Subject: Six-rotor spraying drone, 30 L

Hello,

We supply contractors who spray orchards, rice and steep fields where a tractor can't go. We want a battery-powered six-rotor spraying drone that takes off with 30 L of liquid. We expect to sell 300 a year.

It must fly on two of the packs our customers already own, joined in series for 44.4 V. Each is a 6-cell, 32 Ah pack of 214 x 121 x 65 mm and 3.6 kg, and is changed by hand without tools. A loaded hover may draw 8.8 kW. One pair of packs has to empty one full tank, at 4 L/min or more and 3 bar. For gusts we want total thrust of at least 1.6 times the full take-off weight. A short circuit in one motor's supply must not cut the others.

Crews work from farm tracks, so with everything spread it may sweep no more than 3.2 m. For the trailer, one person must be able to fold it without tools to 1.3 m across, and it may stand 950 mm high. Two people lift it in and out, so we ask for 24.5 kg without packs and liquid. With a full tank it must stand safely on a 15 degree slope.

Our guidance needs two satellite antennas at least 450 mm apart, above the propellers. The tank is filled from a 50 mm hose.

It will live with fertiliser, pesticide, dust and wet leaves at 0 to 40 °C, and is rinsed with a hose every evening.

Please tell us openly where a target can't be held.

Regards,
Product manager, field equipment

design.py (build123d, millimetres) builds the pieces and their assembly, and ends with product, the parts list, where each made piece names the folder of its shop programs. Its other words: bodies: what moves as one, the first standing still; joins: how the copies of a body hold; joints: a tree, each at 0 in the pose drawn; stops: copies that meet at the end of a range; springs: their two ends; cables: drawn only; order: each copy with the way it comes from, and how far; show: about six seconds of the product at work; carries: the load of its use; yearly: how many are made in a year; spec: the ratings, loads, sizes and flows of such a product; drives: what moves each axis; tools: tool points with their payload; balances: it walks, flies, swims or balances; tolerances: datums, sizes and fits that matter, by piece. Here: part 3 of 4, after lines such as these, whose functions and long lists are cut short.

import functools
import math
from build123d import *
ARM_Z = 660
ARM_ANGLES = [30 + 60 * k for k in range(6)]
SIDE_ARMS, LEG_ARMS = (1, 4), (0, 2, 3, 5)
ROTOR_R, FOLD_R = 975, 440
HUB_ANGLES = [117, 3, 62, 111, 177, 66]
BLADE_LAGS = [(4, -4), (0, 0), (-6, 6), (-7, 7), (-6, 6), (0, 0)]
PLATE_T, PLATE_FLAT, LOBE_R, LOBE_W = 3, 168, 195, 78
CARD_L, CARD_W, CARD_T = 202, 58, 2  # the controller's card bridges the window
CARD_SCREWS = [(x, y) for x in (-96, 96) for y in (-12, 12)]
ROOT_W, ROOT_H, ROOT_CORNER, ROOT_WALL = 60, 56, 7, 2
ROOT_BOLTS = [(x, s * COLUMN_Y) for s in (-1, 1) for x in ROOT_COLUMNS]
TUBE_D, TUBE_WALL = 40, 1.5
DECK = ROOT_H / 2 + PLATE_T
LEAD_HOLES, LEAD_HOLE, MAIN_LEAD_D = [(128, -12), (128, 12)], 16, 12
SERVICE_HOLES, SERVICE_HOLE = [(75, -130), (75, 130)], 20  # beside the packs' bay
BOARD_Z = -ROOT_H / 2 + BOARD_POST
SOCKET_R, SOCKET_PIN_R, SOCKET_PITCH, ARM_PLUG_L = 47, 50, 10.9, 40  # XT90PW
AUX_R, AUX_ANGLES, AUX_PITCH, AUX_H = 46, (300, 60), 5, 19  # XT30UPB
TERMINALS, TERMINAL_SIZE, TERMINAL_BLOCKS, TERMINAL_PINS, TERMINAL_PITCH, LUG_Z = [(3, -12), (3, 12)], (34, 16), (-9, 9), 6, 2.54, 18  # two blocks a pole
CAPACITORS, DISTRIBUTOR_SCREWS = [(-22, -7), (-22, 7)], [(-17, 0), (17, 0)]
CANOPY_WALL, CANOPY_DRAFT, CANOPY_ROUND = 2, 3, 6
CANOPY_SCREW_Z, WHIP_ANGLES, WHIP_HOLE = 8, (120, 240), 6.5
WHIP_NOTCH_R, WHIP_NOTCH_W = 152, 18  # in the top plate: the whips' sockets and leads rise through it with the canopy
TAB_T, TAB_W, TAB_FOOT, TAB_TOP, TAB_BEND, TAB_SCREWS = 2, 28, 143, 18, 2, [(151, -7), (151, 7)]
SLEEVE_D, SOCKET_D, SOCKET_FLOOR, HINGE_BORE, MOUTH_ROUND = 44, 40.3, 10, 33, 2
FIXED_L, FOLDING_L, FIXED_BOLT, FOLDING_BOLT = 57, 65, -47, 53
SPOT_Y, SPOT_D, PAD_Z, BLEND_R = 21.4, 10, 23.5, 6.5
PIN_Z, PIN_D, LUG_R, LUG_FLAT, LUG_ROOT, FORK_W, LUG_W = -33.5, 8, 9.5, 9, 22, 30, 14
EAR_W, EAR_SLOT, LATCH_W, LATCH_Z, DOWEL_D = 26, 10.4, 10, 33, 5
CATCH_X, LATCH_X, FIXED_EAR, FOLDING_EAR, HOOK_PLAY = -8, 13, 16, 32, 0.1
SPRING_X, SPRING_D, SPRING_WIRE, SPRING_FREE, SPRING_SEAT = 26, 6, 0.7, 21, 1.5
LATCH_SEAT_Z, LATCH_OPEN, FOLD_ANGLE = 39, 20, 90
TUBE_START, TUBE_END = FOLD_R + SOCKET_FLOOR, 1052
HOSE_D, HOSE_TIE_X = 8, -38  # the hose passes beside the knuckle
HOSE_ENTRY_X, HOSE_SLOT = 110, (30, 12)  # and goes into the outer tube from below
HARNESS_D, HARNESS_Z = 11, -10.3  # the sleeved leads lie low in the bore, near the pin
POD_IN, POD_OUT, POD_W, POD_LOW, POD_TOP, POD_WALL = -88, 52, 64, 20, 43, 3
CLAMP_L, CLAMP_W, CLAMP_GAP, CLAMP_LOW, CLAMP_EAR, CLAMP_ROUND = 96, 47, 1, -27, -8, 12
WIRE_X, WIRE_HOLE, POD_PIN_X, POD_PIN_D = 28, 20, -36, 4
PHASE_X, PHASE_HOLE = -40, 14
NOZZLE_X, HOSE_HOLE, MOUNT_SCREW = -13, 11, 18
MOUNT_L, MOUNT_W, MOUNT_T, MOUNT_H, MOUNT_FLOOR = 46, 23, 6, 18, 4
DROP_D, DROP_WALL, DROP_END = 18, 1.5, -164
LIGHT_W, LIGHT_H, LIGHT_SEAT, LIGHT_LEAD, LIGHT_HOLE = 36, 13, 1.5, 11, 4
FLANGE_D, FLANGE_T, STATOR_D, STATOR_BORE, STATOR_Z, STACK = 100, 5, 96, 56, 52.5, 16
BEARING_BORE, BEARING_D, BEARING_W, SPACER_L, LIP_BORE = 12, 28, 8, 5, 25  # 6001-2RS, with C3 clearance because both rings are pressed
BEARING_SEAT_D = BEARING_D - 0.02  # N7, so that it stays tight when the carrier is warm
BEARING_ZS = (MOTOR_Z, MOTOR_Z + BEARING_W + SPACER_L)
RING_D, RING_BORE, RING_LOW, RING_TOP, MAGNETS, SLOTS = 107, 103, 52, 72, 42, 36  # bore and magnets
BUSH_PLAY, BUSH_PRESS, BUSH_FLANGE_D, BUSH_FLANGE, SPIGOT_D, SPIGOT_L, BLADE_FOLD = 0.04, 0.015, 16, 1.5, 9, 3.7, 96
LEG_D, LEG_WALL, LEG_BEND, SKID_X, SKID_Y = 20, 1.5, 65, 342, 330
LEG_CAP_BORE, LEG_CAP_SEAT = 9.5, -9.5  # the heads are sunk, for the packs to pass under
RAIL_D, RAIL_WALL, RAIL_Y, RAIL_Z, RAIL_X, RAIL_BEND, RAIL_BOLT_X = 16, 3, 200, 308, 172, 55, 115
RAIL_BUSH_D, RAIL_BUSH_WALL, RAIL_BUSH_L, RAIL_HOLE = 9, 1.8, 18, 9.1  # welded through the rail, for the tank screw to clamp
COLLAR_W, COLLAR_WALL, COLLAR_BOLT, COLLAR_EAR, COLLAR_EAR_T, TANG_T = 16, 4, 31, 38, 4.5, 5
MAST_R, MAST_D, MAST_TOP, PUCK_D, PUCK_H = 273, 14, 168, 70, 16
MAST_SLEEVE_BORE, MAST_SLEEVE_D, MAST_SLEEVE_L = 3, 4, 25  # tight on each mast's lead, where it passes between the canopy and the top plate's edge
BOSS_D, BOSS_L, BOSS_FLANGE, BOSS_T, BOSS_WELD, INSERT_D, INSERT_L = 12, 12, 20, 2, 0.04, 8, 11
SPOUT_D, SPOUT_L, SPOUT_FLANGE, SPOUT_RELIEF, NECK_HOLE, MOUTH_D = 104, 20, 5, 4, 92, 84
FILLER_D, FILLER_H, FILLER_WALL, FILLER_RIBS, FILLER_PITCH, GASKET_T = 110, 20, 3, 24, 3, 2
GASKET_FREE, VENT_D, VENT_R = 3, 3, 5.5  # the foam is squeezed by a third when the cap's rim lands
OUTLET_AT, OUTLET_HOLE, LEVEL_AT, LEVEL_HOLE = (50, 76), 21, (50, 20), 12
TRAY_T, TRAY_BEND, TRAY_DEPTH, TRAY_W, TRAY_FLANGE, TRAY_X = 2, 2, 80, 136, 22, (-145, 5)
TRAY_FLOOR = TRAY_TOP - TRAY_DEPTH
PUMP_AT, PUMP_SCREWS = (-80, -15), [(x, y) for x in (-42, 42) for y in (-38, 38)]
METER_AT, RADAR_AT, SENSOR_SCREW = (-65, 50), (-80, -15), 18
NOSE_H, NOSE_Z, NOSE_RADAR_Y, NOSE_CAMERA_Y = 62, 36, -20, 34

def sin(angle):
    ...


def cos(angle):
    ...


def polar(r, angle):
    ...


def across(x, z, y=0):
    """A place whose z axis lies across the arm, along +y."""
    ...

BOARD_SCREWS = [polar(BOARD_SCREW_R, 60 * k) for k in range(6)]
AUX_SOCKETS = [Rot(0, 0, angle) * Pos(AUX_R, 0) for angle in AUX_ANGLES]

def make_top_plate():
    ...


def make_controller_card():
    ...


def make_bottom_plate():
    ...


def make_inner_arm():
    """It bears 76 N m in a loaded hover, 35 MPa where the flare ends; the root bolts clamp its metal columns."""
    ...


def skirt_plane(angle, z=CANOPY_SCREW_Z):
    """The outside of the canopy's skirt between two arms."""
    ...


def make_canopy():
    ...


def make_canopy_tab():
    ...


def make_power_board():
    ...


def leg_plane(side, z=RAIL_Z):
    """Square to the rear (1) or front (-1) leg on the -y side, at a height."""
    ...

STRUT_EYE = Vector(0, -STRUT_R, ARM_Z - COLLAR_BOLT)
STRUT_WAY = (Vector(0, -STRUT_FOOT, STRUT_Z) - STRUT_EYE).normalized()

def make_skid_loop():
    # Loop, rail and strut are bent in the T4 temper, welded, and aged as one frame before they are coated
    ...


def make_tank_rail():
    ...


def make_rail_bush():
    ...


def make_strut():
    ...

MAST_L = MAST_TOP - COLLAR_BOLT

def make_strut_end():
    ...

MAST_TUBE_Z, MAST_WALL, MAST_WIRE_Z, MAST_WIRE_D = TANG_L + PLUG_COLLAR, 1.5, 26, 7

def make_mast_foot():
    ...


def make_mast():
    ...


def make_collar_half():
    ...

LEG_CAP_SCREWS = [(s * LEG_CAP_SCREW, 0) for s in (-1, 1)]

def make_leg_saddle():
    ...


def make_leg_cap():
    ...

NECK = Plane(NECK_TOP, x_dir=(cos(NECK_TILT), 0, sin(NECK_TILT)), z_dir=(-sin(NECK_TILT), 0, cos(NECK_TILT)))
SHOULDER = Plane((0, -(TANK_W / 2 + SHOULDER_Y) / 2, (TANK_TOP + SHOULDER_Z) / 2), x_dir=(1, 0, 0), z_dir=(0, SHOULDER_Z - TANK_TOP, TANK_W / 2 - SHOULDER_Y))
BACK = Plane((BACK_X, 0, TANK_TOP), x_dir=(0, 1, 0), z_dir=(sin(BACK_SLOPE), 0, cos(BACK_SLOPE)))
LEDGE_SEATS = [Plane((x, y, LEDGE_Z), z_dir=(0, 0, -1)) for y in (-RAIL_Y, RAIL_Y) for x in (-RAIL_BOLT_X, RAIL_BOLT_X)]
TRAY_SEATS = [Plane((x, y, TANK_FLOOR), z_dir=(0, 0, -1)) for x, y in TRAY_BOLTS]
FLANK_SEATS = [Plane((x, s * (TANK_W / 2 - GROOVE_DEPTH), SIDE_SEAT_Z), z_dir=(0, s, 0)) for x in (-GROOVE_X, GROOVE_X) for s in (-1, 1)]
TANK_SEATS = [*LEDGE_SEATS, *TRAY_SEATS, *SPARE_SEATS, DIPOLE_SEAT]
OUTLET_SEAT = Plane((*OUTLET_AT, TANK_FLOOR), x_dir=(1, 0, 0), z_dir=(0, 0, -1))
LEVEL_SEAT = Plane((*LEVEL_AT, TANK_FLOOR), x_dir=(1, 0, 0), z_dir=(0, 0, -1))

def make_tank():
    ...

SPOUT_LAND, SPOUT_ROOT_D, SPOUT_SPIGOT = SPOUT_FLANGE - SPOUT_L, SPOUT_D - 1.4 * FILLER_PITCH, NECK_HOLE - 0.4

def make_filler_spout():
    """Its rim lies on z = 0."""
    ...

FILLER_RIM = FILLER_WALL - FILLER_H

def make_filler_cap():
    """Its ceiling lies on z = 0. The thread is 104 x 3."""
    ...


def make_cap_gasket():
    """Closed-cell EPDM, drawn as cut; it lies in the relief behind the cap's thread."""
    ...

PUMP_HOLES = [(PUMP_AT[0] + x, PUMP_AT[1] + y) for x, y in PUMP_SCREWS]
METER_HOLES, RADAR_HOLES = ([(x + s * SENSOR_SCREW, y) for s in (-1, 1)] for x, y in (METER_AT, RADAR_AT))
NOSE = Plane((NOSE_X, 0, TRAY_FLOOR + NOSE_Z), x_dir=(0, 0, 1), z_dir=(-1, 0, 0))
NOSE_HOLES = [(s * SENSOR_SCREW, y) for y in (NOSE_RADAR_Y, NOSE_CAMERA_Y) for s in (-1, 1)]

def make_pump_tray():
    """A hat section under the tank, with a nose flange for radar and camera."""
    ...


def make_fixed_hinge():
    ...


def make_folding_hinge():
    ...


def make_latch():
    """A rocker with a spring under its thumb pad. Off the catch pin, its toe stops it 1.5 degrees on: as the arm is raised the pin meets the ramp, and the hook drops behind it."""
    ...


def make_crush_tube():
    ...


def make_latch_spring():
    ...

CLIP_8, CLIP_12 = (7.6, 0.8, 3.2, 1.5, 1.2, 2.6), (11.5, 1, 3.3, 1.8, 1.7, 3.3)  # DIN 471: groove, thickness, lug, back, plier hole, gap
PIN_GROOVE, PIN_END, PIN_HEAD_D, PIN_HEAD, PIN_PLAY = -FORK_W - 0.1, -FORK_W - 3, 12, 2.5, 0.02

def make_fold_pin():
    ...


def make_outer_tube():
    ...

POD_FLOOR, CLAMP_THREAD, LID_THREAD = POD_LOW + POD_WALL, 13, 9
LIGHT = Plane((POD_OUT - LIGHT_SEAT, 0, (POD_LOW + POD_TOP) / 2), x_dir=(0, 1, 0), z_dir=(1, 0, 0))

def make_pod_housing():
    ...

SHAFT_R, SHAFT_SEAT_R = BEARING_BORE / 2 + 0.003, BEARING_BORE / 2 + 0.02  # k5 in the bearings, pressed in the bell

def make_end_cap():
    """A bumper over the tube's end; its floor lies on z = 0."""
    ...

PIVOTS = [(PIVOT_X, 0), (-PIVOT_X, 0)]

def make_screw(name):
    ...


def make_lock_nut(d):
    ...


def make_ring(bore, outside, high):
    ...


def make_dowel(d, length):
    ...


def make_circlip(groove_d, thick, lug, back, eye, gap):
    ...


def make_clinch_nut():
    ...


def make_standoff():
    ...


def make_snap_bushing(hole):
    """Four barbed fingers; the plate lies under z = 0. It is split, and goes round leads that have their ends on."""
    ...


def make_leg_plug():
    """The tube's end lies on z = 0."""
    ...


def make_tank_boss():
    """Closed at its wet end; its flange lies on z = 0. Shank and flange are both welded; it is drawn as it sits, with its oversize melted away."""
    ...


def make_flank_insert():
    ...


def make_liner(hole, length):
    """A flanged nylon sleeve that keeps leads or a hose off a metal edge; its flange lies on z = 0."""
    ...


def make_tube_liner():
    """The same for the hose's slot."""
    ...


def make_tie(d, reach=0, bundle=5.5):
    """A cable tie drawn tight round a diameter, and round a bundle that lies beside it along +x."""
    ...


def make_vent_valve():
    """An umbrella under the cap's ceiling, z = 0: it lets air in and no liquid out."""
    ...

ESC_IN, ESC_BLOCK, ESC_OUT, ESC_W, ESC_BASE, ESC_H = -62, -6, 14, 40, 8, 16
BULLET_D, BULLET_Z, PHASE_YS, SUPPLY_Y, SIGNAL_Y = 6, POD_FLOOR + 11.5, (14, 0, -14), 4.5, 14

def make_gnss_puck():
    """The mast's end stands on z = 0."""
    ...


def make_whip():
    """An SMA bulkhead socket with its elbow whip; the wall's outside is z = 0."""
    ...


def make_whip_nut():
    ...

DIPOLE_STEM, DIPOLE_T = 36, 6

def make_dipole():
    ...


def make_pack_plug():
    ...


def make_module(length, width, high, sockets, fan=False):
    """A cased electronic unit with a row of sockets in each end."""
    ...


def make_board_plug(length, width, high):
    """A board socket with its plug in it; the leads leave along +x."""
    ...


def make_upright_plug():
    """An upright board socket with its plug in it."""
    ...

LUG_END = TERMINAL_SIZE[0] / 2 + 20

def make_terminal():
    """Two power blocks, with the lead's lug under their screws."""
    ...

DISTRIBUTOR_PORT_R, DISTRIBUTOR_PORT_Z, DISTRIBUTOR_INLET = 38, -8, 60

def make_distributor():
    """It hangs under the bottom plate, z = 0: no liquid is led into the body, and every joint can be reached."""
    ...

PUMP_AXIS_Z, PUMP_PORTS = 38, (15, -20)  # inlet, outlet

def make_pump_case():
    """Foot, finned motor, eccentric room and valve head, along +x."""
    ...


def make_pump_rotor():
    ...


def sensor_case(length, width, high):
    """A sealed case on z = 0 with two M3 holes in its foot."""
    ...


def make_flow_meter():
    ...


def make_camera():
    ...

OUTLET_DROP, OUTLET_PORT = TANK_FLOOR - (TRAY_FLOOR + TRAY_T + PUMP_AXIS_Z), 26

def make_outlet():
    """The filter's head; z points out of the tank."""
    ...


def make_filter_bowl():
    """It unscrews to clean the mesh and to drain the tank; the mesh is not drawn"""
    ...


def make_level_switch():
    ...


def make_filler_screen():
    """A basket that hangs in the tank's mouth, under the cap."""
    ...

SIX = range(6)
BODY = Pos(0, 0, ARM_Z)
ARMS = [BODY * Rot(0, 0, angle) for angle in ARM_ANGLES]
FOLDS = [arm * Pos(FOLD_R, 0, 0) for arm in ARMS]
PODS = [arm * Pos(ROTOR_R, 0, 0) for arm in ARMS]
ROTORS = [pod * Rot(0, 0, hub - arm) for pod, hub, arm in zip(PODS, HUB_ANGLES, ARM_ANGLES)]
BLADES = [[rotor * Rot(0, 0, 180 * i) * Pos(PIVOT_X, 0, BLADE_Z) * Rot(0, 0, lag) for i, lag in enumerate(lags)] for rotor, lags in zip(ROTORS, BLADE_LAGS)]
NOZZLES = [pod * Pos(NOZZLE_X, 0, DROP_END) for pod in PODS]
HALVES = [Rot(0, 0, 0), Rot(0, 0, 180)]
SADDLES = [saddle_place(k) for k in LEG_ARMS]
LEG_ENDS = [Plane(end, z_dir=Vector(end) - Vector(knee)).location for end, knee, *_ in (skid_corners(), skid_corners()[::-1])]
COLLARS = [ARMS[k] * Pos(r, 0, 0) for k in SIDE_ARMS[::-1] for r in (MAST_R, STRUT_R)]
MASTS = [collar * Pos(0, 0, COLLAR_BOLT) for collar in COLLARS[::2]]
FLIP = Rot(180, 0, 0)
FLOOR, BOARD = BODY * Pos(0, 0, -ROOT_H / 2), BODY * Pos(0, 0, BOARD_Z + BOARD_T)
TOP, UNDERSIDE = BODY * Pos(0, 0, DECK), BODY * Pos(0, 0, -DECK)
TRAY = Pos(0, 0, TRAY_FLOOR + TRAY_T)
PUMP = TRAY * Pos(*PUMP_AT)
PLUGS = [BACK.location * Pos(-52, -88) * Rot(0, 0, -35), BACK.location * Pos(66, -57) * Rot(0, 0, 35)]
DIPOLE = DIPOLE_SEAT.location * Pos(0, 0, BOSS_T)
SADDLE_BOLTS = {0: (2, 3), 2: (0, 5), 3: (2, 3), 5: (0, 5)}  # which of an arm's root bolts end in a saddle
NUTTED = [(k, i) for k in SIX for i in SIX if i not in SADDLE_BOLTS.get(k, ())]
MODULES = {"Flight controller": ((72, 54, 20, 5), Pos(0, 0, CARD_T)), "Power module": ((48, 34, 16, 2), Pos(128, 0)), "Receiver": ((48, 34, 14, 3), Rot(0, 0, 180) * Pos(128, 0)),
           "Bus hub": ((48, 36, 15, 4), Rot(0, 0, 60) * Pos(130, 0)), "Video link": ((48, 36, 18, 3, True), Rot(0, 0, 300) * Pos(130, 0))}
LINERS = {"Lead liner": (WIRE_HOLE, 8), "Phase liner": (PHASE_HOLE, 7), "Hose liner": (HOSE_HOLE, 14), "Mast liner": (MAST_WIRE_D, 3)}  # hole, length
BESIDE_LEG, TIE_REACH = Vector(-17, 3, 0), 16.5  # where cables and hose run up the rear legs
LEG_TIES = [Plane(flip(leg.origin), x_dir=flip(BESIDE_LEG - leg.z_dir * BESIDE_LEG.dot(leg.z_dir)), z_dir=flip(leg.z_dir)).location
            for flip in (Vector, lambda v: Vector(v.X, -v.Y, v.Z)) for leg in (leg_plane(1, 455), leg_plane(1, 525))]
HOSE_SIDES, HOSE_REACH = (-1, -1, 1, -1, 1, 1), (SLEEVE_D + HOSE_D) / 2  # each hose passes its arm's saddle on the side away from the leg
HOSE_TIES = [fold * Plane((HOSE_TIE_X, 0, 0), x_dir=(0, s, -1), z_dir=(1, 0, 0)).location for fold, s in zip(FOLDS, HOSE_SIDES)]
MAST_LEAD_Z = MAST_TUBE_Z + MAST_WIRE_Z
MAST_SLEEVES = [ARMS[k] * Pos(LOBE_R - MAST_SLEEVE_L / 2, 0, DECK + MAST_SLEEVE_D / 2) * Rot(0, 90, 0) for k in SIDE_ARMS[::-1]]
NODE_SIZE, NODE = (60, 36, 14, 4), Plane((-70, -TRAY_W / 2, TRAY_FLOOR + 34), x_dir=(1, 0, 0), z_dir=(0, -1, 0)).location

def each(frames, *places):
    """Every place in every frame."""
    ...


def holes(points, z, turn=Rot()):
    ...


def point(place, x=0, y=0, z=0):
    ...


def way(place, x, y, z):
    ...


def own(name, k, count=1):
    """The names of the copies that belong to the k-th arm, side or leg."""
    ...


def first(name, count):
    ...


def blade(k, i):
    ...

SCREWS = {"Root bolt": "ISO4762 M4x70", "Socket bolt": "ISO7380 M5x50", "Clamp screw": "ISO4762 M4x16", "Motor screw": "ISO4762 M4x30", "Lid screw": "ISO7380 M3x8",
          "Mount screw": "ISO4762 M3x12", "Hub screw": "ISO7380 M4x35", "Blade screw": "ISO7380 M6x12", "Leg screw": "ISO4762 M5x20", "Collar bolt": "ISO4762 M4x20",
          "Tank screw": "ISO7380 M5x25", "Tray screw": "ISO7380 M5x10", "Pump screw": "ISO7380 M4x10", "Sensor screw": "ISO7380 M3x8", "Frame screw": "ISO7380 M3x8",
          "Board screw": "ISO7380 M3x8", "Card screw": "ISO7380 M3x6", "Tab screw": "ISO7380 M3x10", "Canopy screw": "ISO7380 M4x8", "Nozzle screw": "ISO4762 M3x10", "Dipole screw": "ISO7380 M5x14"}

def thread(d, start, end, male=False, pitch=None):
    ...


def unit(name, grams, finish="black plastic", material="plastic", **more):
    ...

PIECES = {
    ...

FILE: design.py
    "Filler screen": unit("filler strainer basket 84 mm", 14, "white plastic", "PP")}
PIECES["Filler spout"]["threads"] = [thread(SPOUT_D, (0, 0, 0), (0, 0, SPOUT_LAND + SPOUT_RELIEF), True, FILLER_PITCH)]
PIECES["Filler cap"]["threads"] = [thread(SPOUT_D, (0, 0, -GASKET_FREE), (0, 0, FILLER_RIM), False, FILLER_PITCH)]

# ---------------------------------------------------------------- bodies, joins, joints
ARM_PARTS = {"Outer tube": 1, "Folding hinge": 1, "Latch pin": 1, "Latch spring": 1, "Pod pin": 1, "Pod housing": 1, "Pod clamp": 1, "Clamp screw": 4, "Speed controller": 1, "Pod lid": 1,
             "Arm light": 1, "Lid screw": 2, "Motor screw": 4, "Stator carrier": 1, "Stator": 1, "Bearing outer ring": 2, "Bearing spacer": 1, "End cap": 1,
             "Nozzle mount": 1, "Mount screw": 2, "Drop tube": 1, "Nozzle body": 1, "Nozzle cap": 1, "Nozzle tip": 1, "Nozzle screw": 1, "Lead liner": 1, "Phase liner": 1, "Hose liner": 1, "Tube liner": 1}
ROTOR_PARTS = {"Rotor bell": 1, "Rotor shaft": 1, "Magnet ring": 1, "Bearing inner ring": 2, "Shaft circlip": 1, "Hub": 1, "Hub plate": 1, "Hub screw": 4,
               "Blade bush": 2, "Blade washer": 4, "Disc spring": 2, "Screw washer": 2, "Blade screw": 2}
BODIES = {"frame": ["Bottom plate-1"], "filler cap": ["Filler cap-1", "Cap gasket-1", "Vent valve-1"], "pump rotor": ["Pump rotor-1"]}
JOINTS, JOINS, STOPS, SPRINGS, DRIVES = [], [], [], [], []
for k in SIX:
    n, side = k + 1, way(ARMS[k], 0, 1, 0)
    BODIES[f"arm {n}"] = [copy for name, count in ARM_PARTS.items() for copy in own(name, k, count)] + [f"{name}-{2 * n}" for name in ("Socket bolt", "Socket nut", "Crush tube")]
    BODIES[f"latch {n}"] = [f"Latch-{n}"]
    BODIES[f"rotor {n}"] = [copy for name, count in ROTOR_PARTS.items() for copy in own(name, k, count)]
    square = (ARM_ANGLES[k] - HUB_ANGLES[k]) % 180 - 90  # turns the hub square to its arm, for stowing
    stowed = {f"latch {n}": LATCH_OPEN, f"rotor {n}": square, **{f"blade {n}{c}": -lag for c, lag in zip("ab", BLADE_LAGS[k])}}
    JOINTS += [{"name": f"fold {n}", "type": "hinge", "on": "frame", "moves": f"arm {n}", "at": point(FOLDS[k], z=PIN_Z), "axis": side, "range": [0, FOLD_ANGLE],
                "after": stowed, "holds_by": [f"Latch-{n}", f"Catch pin-{n}"]},
               {"name": f"latch {n}", "type": "hinge", "on": f"arm {n}", "moves": f"latch {n}", "at": point(FOLDS[k], LATCH_X, 0, LATCH_Z), "axis": side, "range": [0, LATCH_OPEN]},
               {"name": f"rotor {n}", "type": "hinge", "on": f"arm {n}", "moves": f"rotor {n}", "at": point(PODS[k], z=STATOR_Z), "axis": [0, 0, 1]}]
    for i, c in enumerate("ab"):
        lag = BLADE_LAGS[k][i]
        BODIES[f"blade {n}{c}"] = [blade(k, i), own("Blade eye", k, 2)[i]]
        JOINS.append([*BODIES[f"blade {n}{c}"], "overmould"])
        JOINTS.append({"name": f"blade {n}{c}", "type": "hinge", "on": f"rotor {n}", "moves": f"blade {n}{c}", "at": point(BLADES[k][i]), "axis": [0, 0, 1],
                       "range": [-BLADE_FOLD - lag, BLADE_FOLD - lag], "holds_by": [own("Blade washer", k, 4)[2 * i + 1], blade(k, i)]})
    STOPS += [{"joint": f"fold {n}", "at": angle, "between": [f"Folding hinge-{n}", f"Fixed hinge-{n}"]} for angle in (0, FOLD_ANGLE)]
    STOPS += [{"joint": f"latch {n}", "at": 0, "between": [f"Latch-{n}", f"Catch pin-{n}"]}, {"joint": f"latch {n}", "at": LATCH_OPEN, "between": [f"Latch-{n}", f"Folding hinge-{n}"]}]
    SPRINGS.append({"copy": f"Latch spring-{n}", "from": [f"arm {n}", point(FOLDS[k], SPRING_X, 0, PAD_Z - SPRING_SEAT)], "to": [f"latch {n}", point(FOLDS[k], SPRING_X, 0, LATCH_SEAT_Z)]})
    # 100 KV gives 0.095 N m an ampere: 55 A rated with the bell's fan, 100 A peak, 4400 rpm unloaded at 44 V. A rotor lifts its 106 N at 2750 rpm and 4.5 N m, and 195 N at 3900 rpm and 8 N m.
    DRIVES.append({"joint": f"rotor {n}", "by": [f"Stator-{n}", f"Magnet ring-{n}"], "rated": 5.2, "peak": 9.5, "speed": 26400})
    JOINS += [[f"{a}-{n}", f"{b}-{n}", how] for a, b, how in [
        ("Fixed hinge", "Inner arm", "glue"), ("Folding hinge", "Outer tube", "glue"), ("Catch pin", "Fixed hinge", "press"), ("Latch pin", "Folding hinge", "press"),
        ("Pin circlip", "Fold pin", "snap"), ("Pod pin", "Pod housing", "press"), ("Pod clamp", "Outer tube", "clamp"), ("Speed controller", "Pod housing", "glue"),
        ("Stator", "Stator carrier", "glue"), ("Magnet ring", "Rotor bell", "glue"), ("Rotor shaft", "Rotor bell", "press"), ("Shaft circlip", "Rotor shaft", "snap"),
        ("Arm light", "Pod housing", "glue"), ("End cap", "Outer tube", "glue"), ("Drop tube", "Nozzle mount", "glue"), ("Nozzle body", "Drop tube", "clamp"),
        ("Lead liner", "Pod housing", "glue"), ("Phase liner", "Pod lid", "glue"), ("Hose liner", "Nozzle mount", "glue"), ("Tube liner", "Outer tube", "glue"),
        ("Hose tie", "Fixed hinge", "tie")]]  # the controller lies on thermal tape, not drawn
    JOINS += [[ring, f"Stator carrier-{n}", "press"] for ring in own("Bearing outer ring", k, 2)] + [[bush, f"Hub-{n}", "press"] for bush in own("Blade bush", k, 2)]
    JOINS += [[ring, f"Rotor shaft-{n}", "press"] for ring in own("Bearing inner ring", k, 2)] + [[f"Arm plug-{n}", "Power board-1", "solder"]]
for n in (1, 2):
    JOINS += [[f"{a}-{n}", f"{b}-{n}", how] for a, b, how in [
        ("Tank rail", "Skid loop", "weld"), ("Strut", "Tank rail", "weld"), ("Strut end", "Strut", "glue"), ("Mast foot", "Mast", "glue"),
        ("Satellite antenna", "Mast", "glue"), ("Mast liner", "Mast", "glue"), ("Clinch nut", "Canopy tab", "press")]]  # the welds are TIG fillets
    JOINS += [[bush, f"Tank rail-{n}", "weld"] for bush in own("Rail bush", n - 1, 2)]
    JOINS += [[f"Auxiliary plug-{n}", "Power board-1", "solder"], [f"Power terminal-{n}", "Power board-1", "solder"]]
    JOINS += [[f"Lead tie-{n}", f"Lead bushing-{n}", "rests"]]  # it is tight on its lead, and only stops against the bushing
    JOINS += [[f"Pack plug-{n}", "Tank-1", "rests"]]  # it hangs on its leads and only leans on the tank
    JOINS += [[plug, f"Skid loop-{n}", "press"] for plug in own("Leg plug", n - 1, 2)] + [[tie, f"Skid loop-{n}", "tie"] for tie in own("Leg tie", n - 1, 2)]
JOINS += [[copy, "Bottom plate-1", "snap"] for copy in first("Lead bushing", 2) + first("Service bushing", 2)]
JOINS += [[f"Leg cap-{i + 1}", f"Skid loop-{2 if k < 3 else 1}", "clamp"] for i, k in enumerate(LEG_ARMS)]
JOINS += [[f"{name}-1", "Controller card-1" if name == "Flight controller" else "Top plate-1", "glue"] for name in MODULES]  # foam tape, not drawn
JOINS += [["Sensor node-1", "Pump tray-1", "glue"]]  # foam tape, not drawn
JOINS += [[copy, "Tank-1", "weld"] for copy in first("Tank boss", len(TANK_SEATS)) + ["Filler spout-1", "Tank outlet-1", "Level switch-1"]]  # spin welds
JOINS += [[copy, "Tank-1", "press"] for copy in first("Flank insert", len(FLANK_SEATS))]  # set hot
JOINS += [["Vent valve-1", "Filler cap-1", "snap"]]
JOINTS += [{"name": "filler cap", "type": "screw", "on": "frame", "moves": "filler cap", "at": list(NECK.origin), "axis": list(NECK.z_dir),
            "pitch": FILLER_PITCH, "range": [0, 5 * 360], "comes_out": True, "holds_by": ["Cap gasket-1", "Filler spout-1"]},
           {"name": "pump", "type": "hinge", "on": "frame", "moves": "pump rotor", "at": point(PUMP, z=PUMP_AXIS_Z), "axis": [1, 0, 0]}]
STOPS.append({"joint": "filler cap", "at": 0, "between": ["Filler cap-1", "Filler spout-1"]})
DRIVES.append({"joint": "pump", "by": ["Pump-1", "Pump rotor-1"], "rated": 0.16, "peak": 0.3, "speed": 18000})


# ---------------------------------------------------------------- cables and hoses
def cable(d, finish, *legs):
    """legs are (body, place, corners); every corner is rounded to 3.3 diameters, or as far as its straights allow."""
    marks = [(body, Vector(point(place, *corner))) for body, place, corners in legs for corner in corners]
    steps = [b - a for (_, a), (_, b) in zip(marks, marks[1:])]
    wants = [0, *[3.3 * d * math.tan(math.radians(a.get_angle(b)) / 2) + 0.5 for a, b in zip(steps, steps[1:])], 0]
    through = []
    for i, step in enumerate(steps):
        ahead, fit = step.normalized(), min(1, step.length / (wants[i] + wants[i + 1] + 1e-9))
        back = min(fit, 1 if i == 0 else steps[i - 1].length / (wants[i - 1] + wants[i]))
        on = min(fit, 1 if i == len(steps) - 1 else steps[i + 1].length / (wants[i + 1] + wants[i + 2]))
        ends = [(marks[i][0], marks[i][1] + ahead * wants[i] * back), (marks[i + 1][0], marks[i + 1][1] - ahead * wants[i + 1] * on)]
        for body, at in ends[:1 if (ends[1][1] - ends[0][1]).length < 1 else 2]:
            through.append([body, [round(v, 2) for v in at], [round(v, 4) for v in ahead]])
    return {"d": d, "finish": finish, "through": through}


def on_frame(place, *corners):
    return ("frame", place, corners)


def by_leg(z, x=BESIDE_LEG.X, y=BESIDE_LEG.Y):
    """Beside the rear leg on the -y side."""
    return tuple(leg_plane(1, z).origin + Vector(x, y, 0))


def shifted(corners, x=0, y=0, z=0):
    return [(a + x, b + y, c + z) for a, b, c in corners]


# The harness is stiff in its sleeve. The fold draws 32 of it out of two long turns in the inner arm, which hold 40, and pushes it back as the arm is raised.
SLACK = [(125 + 20 * i, *polar(r, 60 * i - 90)) for i, r in enumerate((6, 11, 15, 17, 17, 15, 12, 12, 12, 12, 12, 12, -HARNESS_Z))] + [(FOLD_R - 12, 0, HARNESS_Z)]
LEG_RUN = [(70, -75, 226), (160, -135, 238), (188, -176, 272), (208, -212, 320), by_leg(390), by_leg(450), by_leg(555), (105, -165, 598)]
COIL = [by_leg(395 + 28 * sin(a), -6 - 24 * cos(a), 20 + a / 60 - 8 * cos(a)) for a in range(0, 405, 45)]  # the pump cable's spare length
WORLD, RED, DARK, CLEAR_HOSE = Pos(), "red rubber", "black rubber", "clear"
CABLES = []
SIGNAL_STARTS = [((24, 27), (28, 40), (50, 44)), ((0, 27), (0, 42), (0, 62)), ((-24, 27), (-28, 40), (-50, 44))]
for k, s in enumerate(HOSE_SIDES):
    arm, outer, fold, pod = ARMS[k], f"arm {k + 1}", FOLDS[k], PODS[k]
    beyond = [(12, 0, HARNESS_Z), (FOLDING_BOLT + 8, 0, HARNESS_Z), (HOSE_ENTRY_X - 10, -s * 11.5, -2), (HOSE_ENTRY_X + 40, -s * 11.5, -2)]
    CABLES.append(cable(HARNESS_D, "black fabric", on_frame(arm, *SLACK), (outer, fold, beyond)))  # the braided sleeve
    for pole, colour in ((-1, RED), (1, DARK)):  # 10 AWG silicone leads
        CABLES.append(cable(5, colour, on_frame(arm, *[(x, pole * SOCKET_PITCH / 2, -1) for x in (SOCKET_R + ARM_PLUG_L, 102)], *shifted(SLACK, y=pole * 2.6, z=-1)),
                            (outer, fold, shifted(beyond, y=pole * 2.6, z=-1)),
                            (outer, pod, [(-160, pole * 3, -9), (-50, pole * 9, -4), (-5, pole * 9, -1), *[(WIRE_X + 3, pole * SUPPLY_Y, z) for z in (0, BULLET_Z)], (ESC_OUT, pole * SUPPLY_Y, BULLET_Z)])))
    start = [(x * (1 if k < 3 else -1), y * (1 if k < 3 else -1), z) for (x, y), z in zip(SIGNAL_STARTS[k % 3], (DECK + 10, DECK + 10, 16))]
    CABLES.append(cable(3, "white rubber", on_frame(BODY, *start), on_frame(arm, (100, 0, 10), *shifted(SLACK, z=3)), (outer, fold, shifted(beyond, z=3)),
                        (outer, pod, [(-160, -s * 11, 6), (-60, 0, 12), (-2, 0, 10), (WIRE_X, 0, 6), (WIRE_X + 3, -2, BULLET_Z + 3), (ESC_OUT + 8, -SIGNAL_Y, BULLET_Z + 1), (ESC_OUT, -SIGNAL_Y, BULLET_Z)])))
    tied, low = HOSE_REACH * sin(45), DISTRIBUTOR_PORT_Z - DECK
    CABLES.append(cable(HOSE_D, CLEAR_HOSE, on_frame(arm, (DISTRIBUTOR_PORT_R, 0, low), (70, 0, low), (150, s * 36, low - 8), (178, s * 22, low - 8), (262, s * 21, -21), (370, s * 21, -21)),
                        on_frame(fold, (HOSE_TIE_X - 6, s * tied, -tied), (HOSE_TIE_X + 12, s * tied, -tied)),
                        (outer, fold, [(38, s * 35, -30), (HOSE_ENTRY_X - 26, 0, -33), (HOSE_ENTRY_X + 46, 0, 6)]), (outer, pod, [(NOZZLE_X, 0, 6), (NOZZLE_X, 0, DROP_END + 14)])))
    CABLES.append(cable(2, DARK, (outer, pod * LIGHT.location, [(LIGHT_LEAD, 0, 0), (LIGHT_LEAD, 0, -10)]), (outer, pod, [(ESC_OUT + 10, SIGNAL_Y, BULLET_Z), (ESC_OUT, SIGNAL_Y, BULLET_Z)])))
    # The phase leads are 125 long: they are plugged in with lid and motor lying beside the housing, and fold away over the controller.
    for angle, socket, z, colour in zip((60, 0, 300), PHASE_YS, (38, 34, 38), ("yellow rubber", "blue rubber", RED)):
        (x, y), side = polar(2.6 if socket else -1.8, angle), 1 if socket > 0 else -1
        turn = [(PHASE_X - 30, y, z), (PHASE_X - 30, y + side * 24.4, z), (PHASE_X, y + side * 24.4, z), (ESC_BLOCK - 12, socket, BULLET_Z), (ESC_BLOCK, socket, BULLET_Z)]
        CABLES.append(cable(4, colour, (outer, pod, [(PHASE_X + x, y, STATOR_Z - 2), (PHASE_X + x, y, z), *turn])))
for s, plug, terminal, hole in zip((-1, 1), PLUGS, TERMINALS, LEAD_HOLES):  # 35 mm2 silicone leads
    CABLES.append(cable(MAIN_LEAD_D, DARK, on_frame(BOARD, *[(terminal[0] + LUG_END + x, terminal[1], LUG_Z) for x in (0, 8)], (*hole, LUG_Z + 12)), on_frame(BODY, (*hole, -76)),
                        on_frame(plug, (s * 10, 52, 11), (s * 10, 18, 9))))
CABLES.append(cable(MAIN_LEAD_D, DARK, on_frame(PLUGS[0], (10, 18, 9)), on_frame(PLUGS[1], (-10, 70, 9), (-10, 18, 9))))  # joins the packs in series
LINK, HUB = (TOP * MODULES[name][1] * Pos(-MODULES[name][0][0] / 2, 0) for name in ("Video link", "Bus hub"))
CABLES += [
    cable(4, RED, on_frame(BOARD * AUX_SOCKETS[1], (0, 0, AUX_H), (0, 0, 50)), on_frame(TOP, (52, 44, 13), (80, 6, 10), (104, 4, 10))),
    cable(3, DARK, on_frame(TOP, (104, -4, 12), (36, -4, 14))),
    cable(3, DARK, on_frame(TOP, (-104, 0, 10), (-70, 0, 10), (-36, 0, 14))),
    cable(3, DARK, on_frame(LINK, (0, 8, 14), (-21, 8, 14)), on_frame(TOP, (60, -40, 14), (60, -16, 15), (36, -16, 15))),
    cable(3, DARK, on_frame(HUB, (0, -4, 11), (-21, -4, 11)), on_frame(TOP, (62, 45, 22), (60, 16, 18), (36, 16, 16)))]

for mast, angle in zip(MASTS, WHIP_ANGLES[::-1]):
    s = -1 if angle > 180 else 1
    CABLES.append(cable(3, DARK, on_frame(mast, (3, 0, MAST_L), (3, 0, MAST_LEAD_Z), (-22, 0, MAST_LEAD_Z), (-26, 0, 2), (-95, 0, 2), (-115, 0, 8)),
                        on_frame(TOP, (-s * 10, s * 90, 12), (-s * 10, s * 27, 15))))
    # A loop on the top plate lets the canopy rise 150, to reach the lead's plug at the receiver.
    CABLES.append(cable(2, DARK, on_frame(BODY * skirt_plane(angle).location, (0, 0, -7), (0, 0, -20)),
                        on_frame(TOP, (*polar(WHIP_NOTCH_R, angle), 6), (-22, s * 130, 6), (-22, s * 60, 10), (-80, s * 50, 10), (-80, s * 8, 10), (-104, s * 8, 10))))


def into_body(hole, unit, y, z):
    """Up through a service hole, inward between two arms, and back over the top plate into a socket."""
    x0, y0 = hole[0] - y * math.copysign(sin(60), hole[1]) / 2, hole[1] + y * cos(60) / 2
    return on_frame(WORLD, (x0, y0, 602), (x0, y0, ARM_Z + 4)), on_frame(unit, (-24, y, 4 - DECK), (-24, y, z), (0, y, z))


SUCTION_X, PRESSURE_X = 120, 110  # how far the two hoses loop out behind the pump
CABLES += [
    cable(5, DARK, on_frame(DIPOLE, (0, DIPOLE_STEM, 3), (0, DIPOLE_STEM + 16, 5)), on_frame(WORLD, (30, -142, 575), (50, -138, 598)), *into_body(SERVICE_HOLES[0], LINK, -8, 14)),
    cable(12, CLEAR_HOSE, on_frame(OUTLET_SEAT.location, (OUTLET_PORT, 0, OUTLET_DROP), (SUCTION_X - OUTLET_AT[0], 0, OUTLET_DROP)),
          on_frame(PUMP, *[(x, PUMP_PORTS[0], PUMP_AXIS_Z) for x in (SUCTION_X - PUMP_AT[0], 80)])),
    cable(HOSE_D, CLEAR_HOSE, on_frame(PUMP, (80, PUMP_PORTS[1], PUMP_AXIS_Z), (110, PUMP_PORTS[1], PUMP_AXIS_Z), (PRESSURE_X - PUMP_AT[0], PUMP_PORTS[1], 18)),
          on_frame(TRAY, (PRESSURE_X, METER_AT[1], 18), (METER_AT[0] + 38, METER_AT[1], 18))),
    cable(HOSE_D, CLEAR_HOSE, on_frame(TRAY, (METER_AT[0] - 38, METER_AT[1], 18), (-128, METER_AT[1], 22), (-153, 60, 50), (-153, 104, 62), (60, 104, 62)),
          on_frame(WORLD, *[(x, -y, z) for x, y, z in LEG_RUN[1:]], (88, 118, 608)), on_frame(UNDERSIDE, *[(*polar(r, DISTRIBUTOR_INLET), DISTRIBUTOR_PORT_Z) for r in (65, DISTRIBUTOR_PORT_R)])),
    cable(5, DARK, on_frame(PUMP, (60, -24, 14), (100, -24, 14)), on_frame(WORLD, *LEG_RUN[:4], *COIL, *LEG_RUN[5:], *[(SERVICE_HOLES[0][0] + 2, SERVICE_HOLES[0][1] - 3, z) for z in (602, ARM_Z - 6)]),
          on_frame(BOARD * AUX_SOCKETS[0], (52, 0, 8), (30, 0, 46), (0, 0, 46), (0, 0, AUX_H))),
    cable(3, DARK, on_frame(NODE, (30, 4, 10), (92, 4, 10)), on_frame(PUMP, (100, -8, 14), (60, -8, 14))),  # the pump's speed pulse and its ground
    cable(4, DARK, on_frame(NODE, (30, -4, 10), (70, -4, 12)),
          on_frame(WORLD, *shifted(LEG_RUN[:5], -3, -4), by_leg(450, -17, 0), by_leg(546, -17, 0), (162, -120, 518), (162, 125, 518), (125, 168, 545), (98, 162, 598)),
          *into_body(SERVICE_HOLES[1], HUB, 4, 11)),
    cable(3, DARK, on_frame(NOSE.location, (23, NOSE_CAMERA_Y, 12), (36, NOSE_CAMERA_Y, 12), (36, -90, 12)),
          on_frame(WORLD, (20, -96, 230), *shifted(LEG_RUN[1:], 2, -3)), *into_body(SERVICE_HOLES[0], LINK, 0, 14)),
    cable(3, DARK, on_frame(LEVEL_SEAT.location, (0, 0, 14), (0, 0, 26)), on_frame(WORLD, (LEVEL_AT[0], -80, 219)), on_frame(NODE, (60, 12, 10), (30, 12, 10))),
    cable(3, DARK, on_frame(TRAY, (METER_AT[0] + 24, METER_AT[1], 29), (20, METER_AT[1], 29), (24, 20, 8), (24, -76, 8)), on_frame(NODE, (60, -12, 10), (30, -12, 10))),
    cable(3, DARK, on_frame(TRAY, (RADAR_AT[0] - 30, RADAR_AT[1], -12), (-128, RADAR_AT[1], -12), (-128, -78, -12)), on_frame(NODE, (-58, -12, 10), (-30, -12, 10))),
    cable(3, DARK, on_frame(NOSE.location, (0, NOSE_RADAR_Y - 32, 10), (0, -78, 10)), on_frame(NODE, (-30, 4, 10)))]


# ---------------------------------------------------------------- order of assembly
def put(copies, come=(0, 0, 1), travel=40, **more):
    return {"put": [copies] if isinstance(copies, str) else copies, "from": list(come), "travel": travel, **more}


def singly(copies, places, travel, come=(0, 0, 1)):
    """Each copy along its own place's axis."""
    return [put(copy, way(place, *come), travel) for copy, place in zip(copies, places)]


BELOW = (0, 0, -1)


def arm_steps(k):
    n, out, left, right = k + 1, way(ARMS[k], 1, 0, 0), way(ARMS[k], 0, 1, 0), way(ARMS[k], 0, -1, 0)
    bearings = [list(pair) for pair in zip(own("Bearing inner ring", k, 2), own("Bearing outer ring", k, 2))]
    return [
        {"group": f"inner arm {n}", "steps": [put(f"Inner arm-{n}"), put(f"Fixed hinge-{n}", out, 60), put(f"Catch pin-{n}", left),
                                              put(f"Crush tube-{2 * n - 1}", left, 50), put(f"Socket bolt-{2 * n - 1}", left, 60), put(f"Socket nut-{2 * n - 1}", right, 20)]},
        {"group": f"bell {n}", "steps": [put(f"Rotor bell-{n}"), put(f"Rotor shaft-{n}", travel=50), put(f"Magnet ring-{n}", BELOW)]},
        # The shaft is pressed through the upper bearing while a sleeve, up the open bore, backs its inner ring. The lower bearing follows under a ram that
        # bears on both rings, with the shaft's head on the anvil and the carrier screwed to the fixture, so that no pressing force passes through the balls.
        {"group": f"motor {n}", "steps": [put(f"Stator carrier-{n}"), put(bearings[1], BELOW), put(f"Stator-{n}"), put(f"@bell {n}", travel=50),
                                          put(f"Bearing spacer-{n}", BELOW), put(bearings[0], BELOW), put(f"Shaft circlip-{n}", BELOW, 10)]},
        {"group": f"lid {n}", "steps": [put(f"Pod lid-{n}"), put(f"Phase liner-{n}", BELOW)]},
        {"group": f"pod {n}", "steps": [put(f"Pod housing-{n}"), put(f"Pod pin-{n}"), put(f"Lead liner-{n}"), put(f"Speed controller-{n}"), put(f"Arm light-{n}", out, 10)]},
        *[{"group": f"blade {n}{c}", "steps": [put(own("Blade eye", k, 2)[i]), put(blade(k, i))]} for i, c in enumerate("ab")],
        {"group": f"propeller {n}", "steps": [put(f"Hub-{n}"), put(own("Blade bush", k, 2), BELOW), put(own("Blade washer", k, 4)[::2]), put(f"@blade {n}a"), put(f"@blade {n}b"),
                                              put(own("Blade washer", k, 4)[1::2]), put(own("Disc spring", k, 2)), put(f"Hub plate-{n}"), put(own("Screw washer", k, 2)),
                                              put(own("Blade screw", k, 2))]},
        {"group": f"outer arm {n}", "steps": [
            put(f"Outer tube-{n}"), put(f"Folding hinge-{n}", way(ARMS[k], -1, 0, 0), 70), put(f"Crush tube-{2 * n}", left, 50),
            put(f"Socket bolt-{2 * n}", left, 60), put(f"Socket nut-{2 * n}", right, 20), put(f"Tube liner-{n}", BELOW),
            put(f"@pod {n}"), put(f"Pod clamp-{n}", BELOW), put(own("Clamp screw", k, 4), BELOW), put(f"End cap-{n}", out), put(f"Nozzle mount-{n}", BELOW),
            put(own("Mount screw", k, 2), BELOW), put(f"Hose liner-{n}", BELOW), put(f"Drop tube-{n}", BELOW), put([f"Nozzle {part}-{n}" for part in ("body", "tip", "cap")], BELOW),
            put(f"Nozzle screw-{n}", left, 20)]}]


ORDER = [step for k in SIX for step in arm_steps(k)]
for n, (half, legs) in enumerate(zip(HALVES, (1, 0)), 1):  # the leg clamps are tightened here, in a jig, before the tank is in the driver's way
    ORDER += [{"group": f"gear {n}", "steps": [put(f"Skid loop-{n}"), {"put": [f"Tank rail-{n}"], "path": [way(half, 0, -15, -60), way(half, 0, 120, 0)]},
                                               put(own("Rail bush", n - 1, 2)),
                                               put(f"Strut-{n}", way(half, 0, -1, 0), 30), put(f"Strut end-{n}", way(half, *-STRUT_WAY)),
                                               *singly(own("Leg plug", n - 1, 2), each([half], *LEG_ENDS), 15),
                                               put(own("Leg saddle", legs, 2)), put(own("Leg cap", legs, 2), BELOW), put(own("Leg screw", legs, 4), BELOW)]},
              {"group": f"mast {n}", "steps": [put(f"Mast-{n}"), put(f"Mast foot-{n}", BELOW), put(f"Mast liner-{n}", way(MASTS[n - 1], -1, 0, 0), 10), put(f"Satellite antenna-{n}")]},
              {"group": f"tab {n}", "steps": [put(f"Canopy tab-{n}"), put(f"Clinch nut-{n}", way(half * skirt_plane(0).location, 0, 0, -1), 10)]}]
ORDER += [
    {"group": "board", "steps": [put("Power board-1"), put(first("Arm plug", 6) + first("Auxiliary plug", 2) + first("Power terminal", 2))]},
    {"group": "tray", "steps": [put("Pump tray-1"), put("Terrain radar-1", BELOW), put(own("Sensor screw", 1, 2)), put(["Obstacle radar-1", "Camera-1"], (-1, 0, 0)),
                                put(own("Sensor screw", 1, 4), (1, 0, 0), 15), put(["Pump-1", "Pump rotor-1"], travel=90), put(first("Pump screw", 4), BELOW),
                                put("Flow meter-1", travel=90), put(first("Sensor screw", 2), BELOW), put("Sensor node-1", (0, -1, 0))]},
    {"group": "undercarriage", "steps": [
        put("Tank-1"), *singly([[f"Tank boss-{i + 1}", f"Tank insert-{i + 1}"] for i in range(len(TANK_SEATS))] + ["Tank outlet-1", "Level switch-1", "Filler spout-1", "Filler screen-1"],
                               [p.location for p in TANK_SEATS + [OUTLET_SEAT, LEVEL_SEAT, NECK, NECK]], 45),
        *singly(first("Flank insert", len(FLANK_SEATS)), [seat.location for seat in FLANK_SEATS], 20), put("Filter bowl-1", BELOW),
        put("@tray", BELOW, 90), put(first("Tray screw", 4), BELOW), put("Dipole aerial-1", SHOULDER.z_dir), put("Dipole screw-1", SHOULDER.z_dir),
        put("@gear 1", (0, -1, 0), 120), put("@gear 2", (0, 1, 0), 120),
        put(first("Tank screw", 4), BELOW)]},
    {"group": "cover", "steps": [put("Canopy-1"), *singly(first("Whip aerial", 2), [skirt_plane(a).location for a in WHIP_ANGLES], 20),
                                 *singly(first("Whip nut", 2), [skirt_plane(a).location for a in WHIP_ANGLES], 20, BELOW)]},
    {"group": "cap", "steps": [put("Filler cap-1"), put(["Cap gasket-1", "Vent valve-1"], -NECK.z_dir)]},
    put("Bottom plate-1"), put(first("Lead bushing", 2) + first("Service bushing", 2)), put(first("Standoff", 6)), put(first("Frame screw", 6), BELOW),
    put("Distributor-1", BELOW), put(own("Frame screw", 3, 2)),
    put("@tab 1", travel=60), put("@tab 2", travel=60), put(first("Tab screw", 4), BELOW), put(first("Tab nut", 4)),
    *[put(f"@inner arm {k + 1}", travel=70) for k in SIX], put("Top plate-1"),
    put([own("Root bolt", k, 6)[i] for k, i in NUTTED], travel=80), put(first("Root nut", len(NUTTED)), BELOW),
    put("@undercarriage", BELOW, 80), put([own("Root bolt", k, 6)[i] for k, pair in SADDLE_BOLTS.items() for i in pair], travel=80), put("@mast 1"), put("@mast 2")]
for i, collar in enumerate(COLLARS):
    left, right = way(collar, 0, 1, 0), way(collar, 0, -1, 0)
    ORDER += [put(f"Collar half-{2 * i + 1}", left), put(f"Collar half-{2 * i + 2}", right), put(own("Collar bolt", i, 2), left), put(own("Collar nut", i, 2), right)]
for k in SIX:
    left, right = way(ARMS[k], 0, 1, 0), way(ARMS[k], 0, -1, 0)
    ORDER += [put(f"@outer arm {k + 1}", way(ARMS[k], 1, 0, 0)), put(f"Fold pin-{k + 1}", left), put(f"Pin circlip-{k + 1}", right, 10),
              put(f"Latch spring-{k + 1}"), put(f"Latch-{k + 1}"), put(f"Latch pin-{k + 1}", left)]
ORDER += [put("@board", travel=60), put(first("Board screw", 6), travel=60)]
for k in SIX:  # each harness is fed outward from the board, bullet ends first, and plugged into the open pod; lid and motor then close it
    ORDER += [put(f"@lid {k + 1}"), put(own("Lid screw", k, 2)), put(f"@motor {k + 1}"), put(own("Motor screw", k, 4), BELOW)]
ORDER += [put("Controller card-1"), put(first("Card screw", 4)), {"put": first("Leg tie", 4) + first("Lead tie", 2) + first("Hose tie", 6), "in_place": "tied"},
          put([f"{name}-1" for name in MODULES]), put(first("Mast sleeve", 2)), put("@cover", travel=120), *singly(first("Canopy screw", 2), [skirt_plane(a).location for a in (0, 180)], 20),
          put(first("Pack plug", 2), BACK.z_dir), put("@cap", NECK.z_dir, 30)]
for k in SIX:
    ORDER += [put(f"@propeller {k + 1}"), put(own("Hub screw", k, 4))]

STRAIGHT = {f"blade {k + 1}{c}": -lag for k in SIX for c, lag in zip("ab", BLADE_LAGS[k])}
STOWED = next(joint["after"] for joint in JOINTS if joint["name"] == "fold 6")


def spun(turns):
    return {"pump": 720 * turns, **{f"rotor {k + 1}": 360 * turns * (-1) ** k for k in SIX}}


SHOW = [{"move": {**STOWED, "blade 6a": 88, "blade 6b": -88}, "seconds": 0.6}, {"move": {"fold 6": FOLD_ANGLE}, "seconds": 0.8},
        {"move": {"fold 6": 8, "latch 6": 0}, "seconds": 0.8}, {"move": {"fold 6": 4, "latch 6": 12}, "seconds": 0.15}, {"move": {"fold 6": 0}, "seconds": 0.15},  # the hook rides over its pin
        {"move": {"latch 6": 0}, "seconds": 0.1}, {"move": {"rotor 6": 0, **STRAIGHT}, "seconds": 0.6}, {"move": spun(4), "seconds": 3.3, "steady": True}]

TANK_HEAD = 0.03  # bar: the cap's valve lets air in, so the tank bears only the weight of its liquid

# The motor's press fits, under and over the sizes as drawn
TOLERANCES = {"Rotor shaft": {"features": [{"at": [SHAFT_R, 0, BEARING_ZS[1]], "size": [-0.005, 0.003], "ra": 0.4},  # 12 k5
                                           {"at": [SHAFT_SEAT_R, 0, RING_TOP], "size": "js5", "ra": 0.4}]},
              "Rotor bell": {"features": [{"at": [BEARING_BORE / 2, 0, RING_TOP], "size": "H6"}]},
              "Stator carrier": {"features": [{"at": [BEARING_SEAT_D / 2, 0, BEARING_ZS[1]], "size": [-0.008, 0.013], "ra": 0.8}]}}  # 28 N7

product = {
    "name": "30 L six-rotor crop sprayer", "yearly": 300, "balances": True,
    "pieces": PIECES, "bodies": BODIES, "joins": JOINS, "joints": JOINTS, "stops": STOPS, "springs": SPRINGS, "drives": DRIVES, "tolerances": TOLERANCES,
    "tools": [{"on": "Tank-1", "at": [10, 0, 350], "payload_kg": 30}],
    # 44.4 V rail: two 6-cell 32 Ah packs in series on the two pack plugs: 200 A in a loaded hover, 540 A with all six drives at their limit.
    #   Pulling a plug cuts every drive (there is no stop button, and no main fuse, which would drop the aircraft). The packs have their own protection.
    #   They lie in the trough on the tank's top, under two straps that run down the flutes and round the rails
    #   Two 35 mm2 leads reach the varnished power board's terminals. Each arm plug has a 100 A fuse on the board, so that a shorted controller leaves five rotors running,
    #   and feeds one speed controller by a red and a black 10 AWG lead (33 A in hover, limited to 90 A); three phase leads feed its stator and a two-core its lamp.
    #   Each auxiliary plug has a 10 A fuse: one feeds the pump (2 A, by the two-core cable on the rear leg), the other the power module (two-core).
    # 5 V 5 A and 12 V 3 A rails: from the power module to the flight controller, and on by five-core bus cables to receiver, bus hub, video link and both satellite antennas.
    #   The white lead in each arm carries the throttle pulse and its ground from the flight controller. The motors have no encoders or brakes.
    #   The bus hub feeds the sensor node on the pump tray, which has level switch, flow meter and both radars, and gives the pump its speed pulse by a two-core lead:
    #   without a pulse the pump stands, and the nozzles' valves are shut. The camera has its own cable to the video link. Coaxial leads reach the three aerials.
    # Liquid: outlet, filter, 12 mm hose, pump, flow meter, distributor, and one 8 mm hose under each inner arm, past the fold, and inside the outer tube to its nozzle: 4.7 L/min at 3 bar.
    # Ties hold cables and hoses to the rear legs and the folds, and one above each bushing takes a pull on the pack leads.
    "cables": CABLES, "order": ORDER, "show": SHOW,
    "carries": [{"on": ["Tank-1"], "newtons": 375}],  # the liquid and the packs
    "spec": {"grams": 24500, "volts": 44.4, "watts": 8800, "size": [None, None, 845],
             "loads": [{"in": copy, "bar": TANK_HEAD} for copy in ("Tank-1", "Filler cap-1")],
             "flows": [{"of": "water", "bar": TANK_HEAD, "in": point(NECK.location, z=-10), "out": point(OUTLET_SEAT.location, OUTLET_PORT - 2, 0, OUTLET_DROP), "bore": 1},
                       {"of": "water", "bar": 3, "in": point(NOZZLES[0], z=12), "out": point(NOZZLES[0], z=-57), "bore": 1}]}}

if __name__ == "__main__":
    screw = {name: make_screw(size) for name, size in SCREWS.items()}
    liner = {name: make_liner(*size) for name, size in LINERS.items()}
    module = {name: TOP * place * make_module(*size) for name, (size, place) in MODULES.items()}
    skirt = {angle: BODY * skirt_plane(angle).location for angle in range(0, 360, 60)}
    socket_bolts = each(FOLDS, across(FIXED_BOLT, 0), across(FOLDING_BOLT, 0))
    collar_bolts = each(COLLARS, across(0, COLLAR_BOLT), across(0, -COLLAR_BOLT))
    bearings = each(PODS, *[Pos(0, 0, z) for z in BEARING_ZS])
    pivots = each(ROTORS, *holes(PIVOTS, 0))

    def copies(piece, places):
        return [piece.moved(place) for place in places]

    assembly = Compound(children=[
        UNDERSIDE * make_bottom_plate(),  # Bottom plate-1
        BODY * Pos(0, 0, ROOT_H / 2) * make_top_plate(),  # Top plate-1
        *copies(make_inner_arm(), ARMS),  # Inner arm
        *copies(screw["Root bolt"], each(ARMS, *holes(ROOT_BOLTS, DECK))),  # Root bolt
        *copies(make_lock_nut(4), [ARMS[k] * Pos(*ROOT_BOLTS[i], -DECK) * FLIP for k, i in NUTTED]),  # Root nut
        *copies(make_snap_bushing(LEAD_HOLE), each([FLOOR], *holes(LEAD_HOLES, 0))),  # Lead bushing
        *copies(make_snap_bushing(SERVICE_HOLE), each([FLOOR], *holes(SERVICE_HOLES, 0))),  # Service bushing
        *copies(make_standoff(), each([FLOOR], *holes(BOARD_SCREWS, 0))),  # Standoff
        UNDERSIDE * make_distributor(),  # Distributor-1
        *copies(screw["Frame screw"], each([UNDERSIDE], *holes(BOARD_SCREWS, 0, FLIP), *holes(DISTRIBUTOR_SCREWS, PLATE_T))),  # Frame screw
        BODY * Pos(0, 0, BOARD_Z) * make_power_board(),  # Power board-1
        *copies(screw["Board screw"], each([BOARD], *holes(BOARD_SCREWS, 0))),  # Board screw
        *copies(make_board_plug(ARM_PLUG_L, 21, 10.5), [BOARD * Rot(0, 0, angle) * Pos(SOCKET_R, 0) for angle in ARM_ANGLES]),  # Arm plug
        *copies(make_upright_plug(), each([BOARD], *AUX_SOCKETS)),  # Auxiliary plug
        *copies(make_terminal(), each([BOARD], *holes(TERMINALS, 0))),  # Power terminal
        TOP * make_controller_card(),  # Controller card-1
        *copies(screw["Card screw"], each([TOP], *holes(CARD_SCREWS, CARD_T))),  # Card screw
        module["Flight controller"],  # Flight controller-1
        module["Power module"],  # Power module-1
        module["Receiver"],  # Receiver-1
        module["Bus hub"],  # Bus hub-1
        module["Video link"],  # Video link-1
        *copies(make_canopy_tab(), each([BODY], *HALVES)),  # Canopy tab
        *copies(make_clinch_nut(), each([skirt[0], skirt[180]], Pos(0, 0, -CANOPY_WALL - TAB_T) * FLIP)),  # Clinch nut
        *copies(screw["Tab screw"], each(each([BODY], *HALVES), *holes(TAB_SCREWS, -DECK, FLIP))),  # Tab screw
        *copies(make_lock_nut(3), each(each([FLOOR], *HALVES), *holes(TAB_SCREWS, TAB_T))),  # Tab nut
        BODY * make_canopy(),  # Canopy-1
        *copies(screw["Canopy screw"], [skirt[0], skirt[180]]),  # Canopy screw
        *copies(make_whip(), [skirt[angle] for angle in WHIP_ANGLES]),  # Whip aerial
        *copies(make_whip_nut(), [skirt[angle] * Pos(0, 0, -CANOPY_WALL) * FLIP for angle in WHIP_ANGLES]),  # Whip nut
        *copies(make_leg_saddle(), SADDLES),  # Leg saddle
        *copies(make_leg_cap(), SADDLES),  # Leg cap
        *copies(screw["Leg screw"], each(SADDLES, *holes(LEG_CAP_SCREWS, LEG_CAP_SEAT, FLIP))),  # Leg screw
        *copies(make_skid_loop(), HALVES),  # Skid loop
        *copies(make_leg_plug(), each(HALVES, *LEG_ENDS)),  # Leg plug
        *copies(make_tie(LEG_D, TIE_REACH), LEG_TIES),  # Leg tie
        *copies(make_tie(MAIN_LEAD_D), each([FLOOR], *holes(LEAD_HOLES, 1.5))),  # Lead tie
        *copies(make_tie(SLEEVE_D, HOSE_REACH, HOSE_D / 2), HOSE_TIES),  # Hose tie
        *copies(make_tank_rail(), HALVES),  # Tank rail
        *copies(make_rail_bush(), each(HALVES, *holes([(x, -RAIL_Y) for x in (-RAIL_BOLT_X, RAIL_BOLT_X)], RAIL_Z - RAIL_BUSH_L / 2))),  # Rail bush
        *copies(make_strut(), HALVES),  # Strut
        *copies(make_strut_end(), each(HALVES, Plane(STRUT_EYE, x_dir=STRUT_WAY.cross(Vector(1, 0, 0)), z_dir=STRUT_WAY).location)),  # Strut end
        *copies(make_collar_half(), each(COLLARS, *HALVES)),  # Collar half
        *copies(screw["Collar bolt"], each(collar_bolts, Pos(0, 0, TANG_T / 2 + COLLAR_EAR_T))),  # Collar bolt
        *copies(make_lock_nut(4), each(collar_bolts, FLIP * Pos(0, 0, TANG_T / 2 + COLLAR_EAR_T))),  # Collar nut
        *copies(make_mast_foot(), MASTS),  # Mast foot
        *copies(make_mast(), each(MASTS, Pos(0, 0, MAST_TUBE_Z))),  # Mast
        *copies(liner["Mast liner"], each(MASTS, Pos(-MAST_D / 2, 0, MAST_LEAD_Z) * Rot(0, -90, 0))),  # Mast liner
        *copies(make_ring(MAST_SLEEVE_BORE, MAST_SLEEVE_D, MAST_SLEEVE_L), MAST_SLEEVES),  # Mast sleeve
        *copies(make_gnss_puck(), each(MASTS, Pos(0, 0, MAST_L))),  # Satellite antenna
        Pos() * make_tank(),  # Tank-1
        *copies(make_tank_boss(), [seat.location for seat in TANK_SEATS]),  # Tank boss
        *copies(make_ring(5, INSERT_D, INSERT_L), [seat.location * Pos(0, 0, BOSS_T - INSERT_L) for seat in TANK_SEATS]),  # Tank insert
        *copies(make_flank_insert(), [seat.location for seat in FLANK_SEATS]),  # Flank insert
        *copies(screw["Tank screw"], [seat.location * Pos(0, 0, BOSS_T + RAIL_BUSH_L) for seat in LEDGE_SEATS]),  # Tank screw
        NECK.location * make_filler_spout(),  # Filler spout-1
        NECK.location * make_filler_screen(),  # Filler screen-1
        NECK.location * Pos(0, 0, GASKET_T - GASKET_FREE) * make_cap_gasket(),  # Cap gasket-1
        NECK.location * Pos(0, 0, GASKET_T) * make_filler_cap(),  # Filler cap-1
        NECK.location * Pos(0, 0, GASKET_T) * make_vent_valve(),  # Vent valve-1
        OUTLET_SEAT.location * make_outlet(),  # Tank outlet-1
        OUTLET_SEAT.location * make_filter_bowl(),  # Filter bowl-1
        LEVEL_SEAT.location * make_level_switch(),  # Level switch-1
        DIPOLE * make_dipole(),  # Dipole aerial-1
        DIPOLE * Pos(0, 0, DIPOLE_T) * screw["Dipole screw"],  # Dipole screw-1
        *copies(make_pack_plug(), PLUGS),  # Pack plug
        Pos() * make_pump_tray(),  # Pump tray-1
        *copies(screw["Tray screw"], [seat.location * Pos(0, 0, BOSS_T + TRAY_T) for seat in TRAY_SEATS]),  # Tray screw
        PUMP * make_pump_case(),  # Pump-1
        PUMP * make_pump_rotor(),  # Pump rotor-1
        *copies(screw["Pump screw"], holes(PUMP_HOLES, TRAY_FLOOR, FLIP)),  # Pump screw
        TRAY * Pos(*METER_AT) * make_flow_meter(),  # Flow meter-1
        Pos(*RADAR_AT, TRAY_FLOOR) * FLIP * sensor_case(60, 56, 18),  # Terrain radar-1
        NOSE.location * Pos(0, NOSE_RADAR_Y) * sensor_case(50, 64, 20),  # Obstacle radar-1
        NOSE.location * Pos(0, NOSE_CAMERA_Y) * make_camera(),  # Camera-1
        *copies(screw["Sensor screw"], holes(METER_HOLES, TRAY_FLOOR, FLIP) + each([TRAY], *holes(RADAR_HOLES, 0)) + each([NOSE.location], *holes(NOSE_HOLES, -TRAY_T, FLIP))),  # Sensor screw
        NODE * make_module(*NODE_SIZE),  # Sensor node-1
        *copies(make_fixed_hinge(), FOLDS),  # Fixed hinge
        *copies(make_folding_hinge(), FOLDS),  # Folding hinge
        *copies(make_crush_tube(), each(socket_bolts, Pos(0, 0, -SPOT_Y))),  # Crush tube
        *copies(screw["Socket bolt"], each(socket_bolts, Pos(0, 0, SPOT_Y))),  # Socket bolt
        *copies(make_lock_nut(5), each(socket_bolts, FLIP * Pos(0, 0, SPOT_Y))),  # Socket nut

        *copies(make_fold_pin(), each(FOLDS, across(0, PIN_Z, FORK_W / 2))),  # Fold pin
        *copies(make_circlip(*CLIP_8), each(FOLDS, across(0, PIN_Z, FORK_W / 2 + PIN_GROOVE - 0.85))),  # Pin circlip
        *copies(make_dowel(DOWEL_D, EAR_W), each(FOLDS, across(CATCH_X, LATCH_Z, -EAR_W / 2))),  # Catch pin
        *copies(make_dowel(DOWEL_D, EAR_W), each(FOLDS, across(LATCH_X, LATCH_Z, -EAR_W / 2))),  # Latch pin
        *copies(make_latch(), FOLDS),  # Latch
        *copies(make_latch_spring(), each(FOLDS, Pos(SPRING_X, 0, PAD_Z - SPRING_SEAT))),  # Latch spring
        *copies(make_outer_tube(), ARMS),  # Outer tube
        *copies(make_end_cap(), each(ARMS, Pos(TUBE_END, 0, 0) * Rot(0, 90, 0))),  # End cap
        *copies(make_pod_housing(), PODS),  # Pod housing
        *copies(make_dowel(POD_PIN_D, 8), each(PODS, Pos(POD_PIN_X, 0, POD_FLOOR - 8))),  # Pod pin
        *copies(liner["Lead liner"], each(PODS, Pos(WIRE_X, 0, POD_FLOOR))),  # Lead liner
        *copies(liner["Phase liner"], each(PODS, Pos(PHASE_X, 0, POD_TOP) * FLIP)),  # Phase liner
        *copies(liner["Hose liner"], each(PODS, Pos(NOZZLE_X, 0, CLAMP_LOW - MOUNT_FLOOR) * FLIP)),  # Hose liner
        *copies(make_tube_liner(), each(FOLDS, Pos(HOSE_ENTRY_X, 0, -TUBE_D / 2) * FLIP)),  # Tube liner
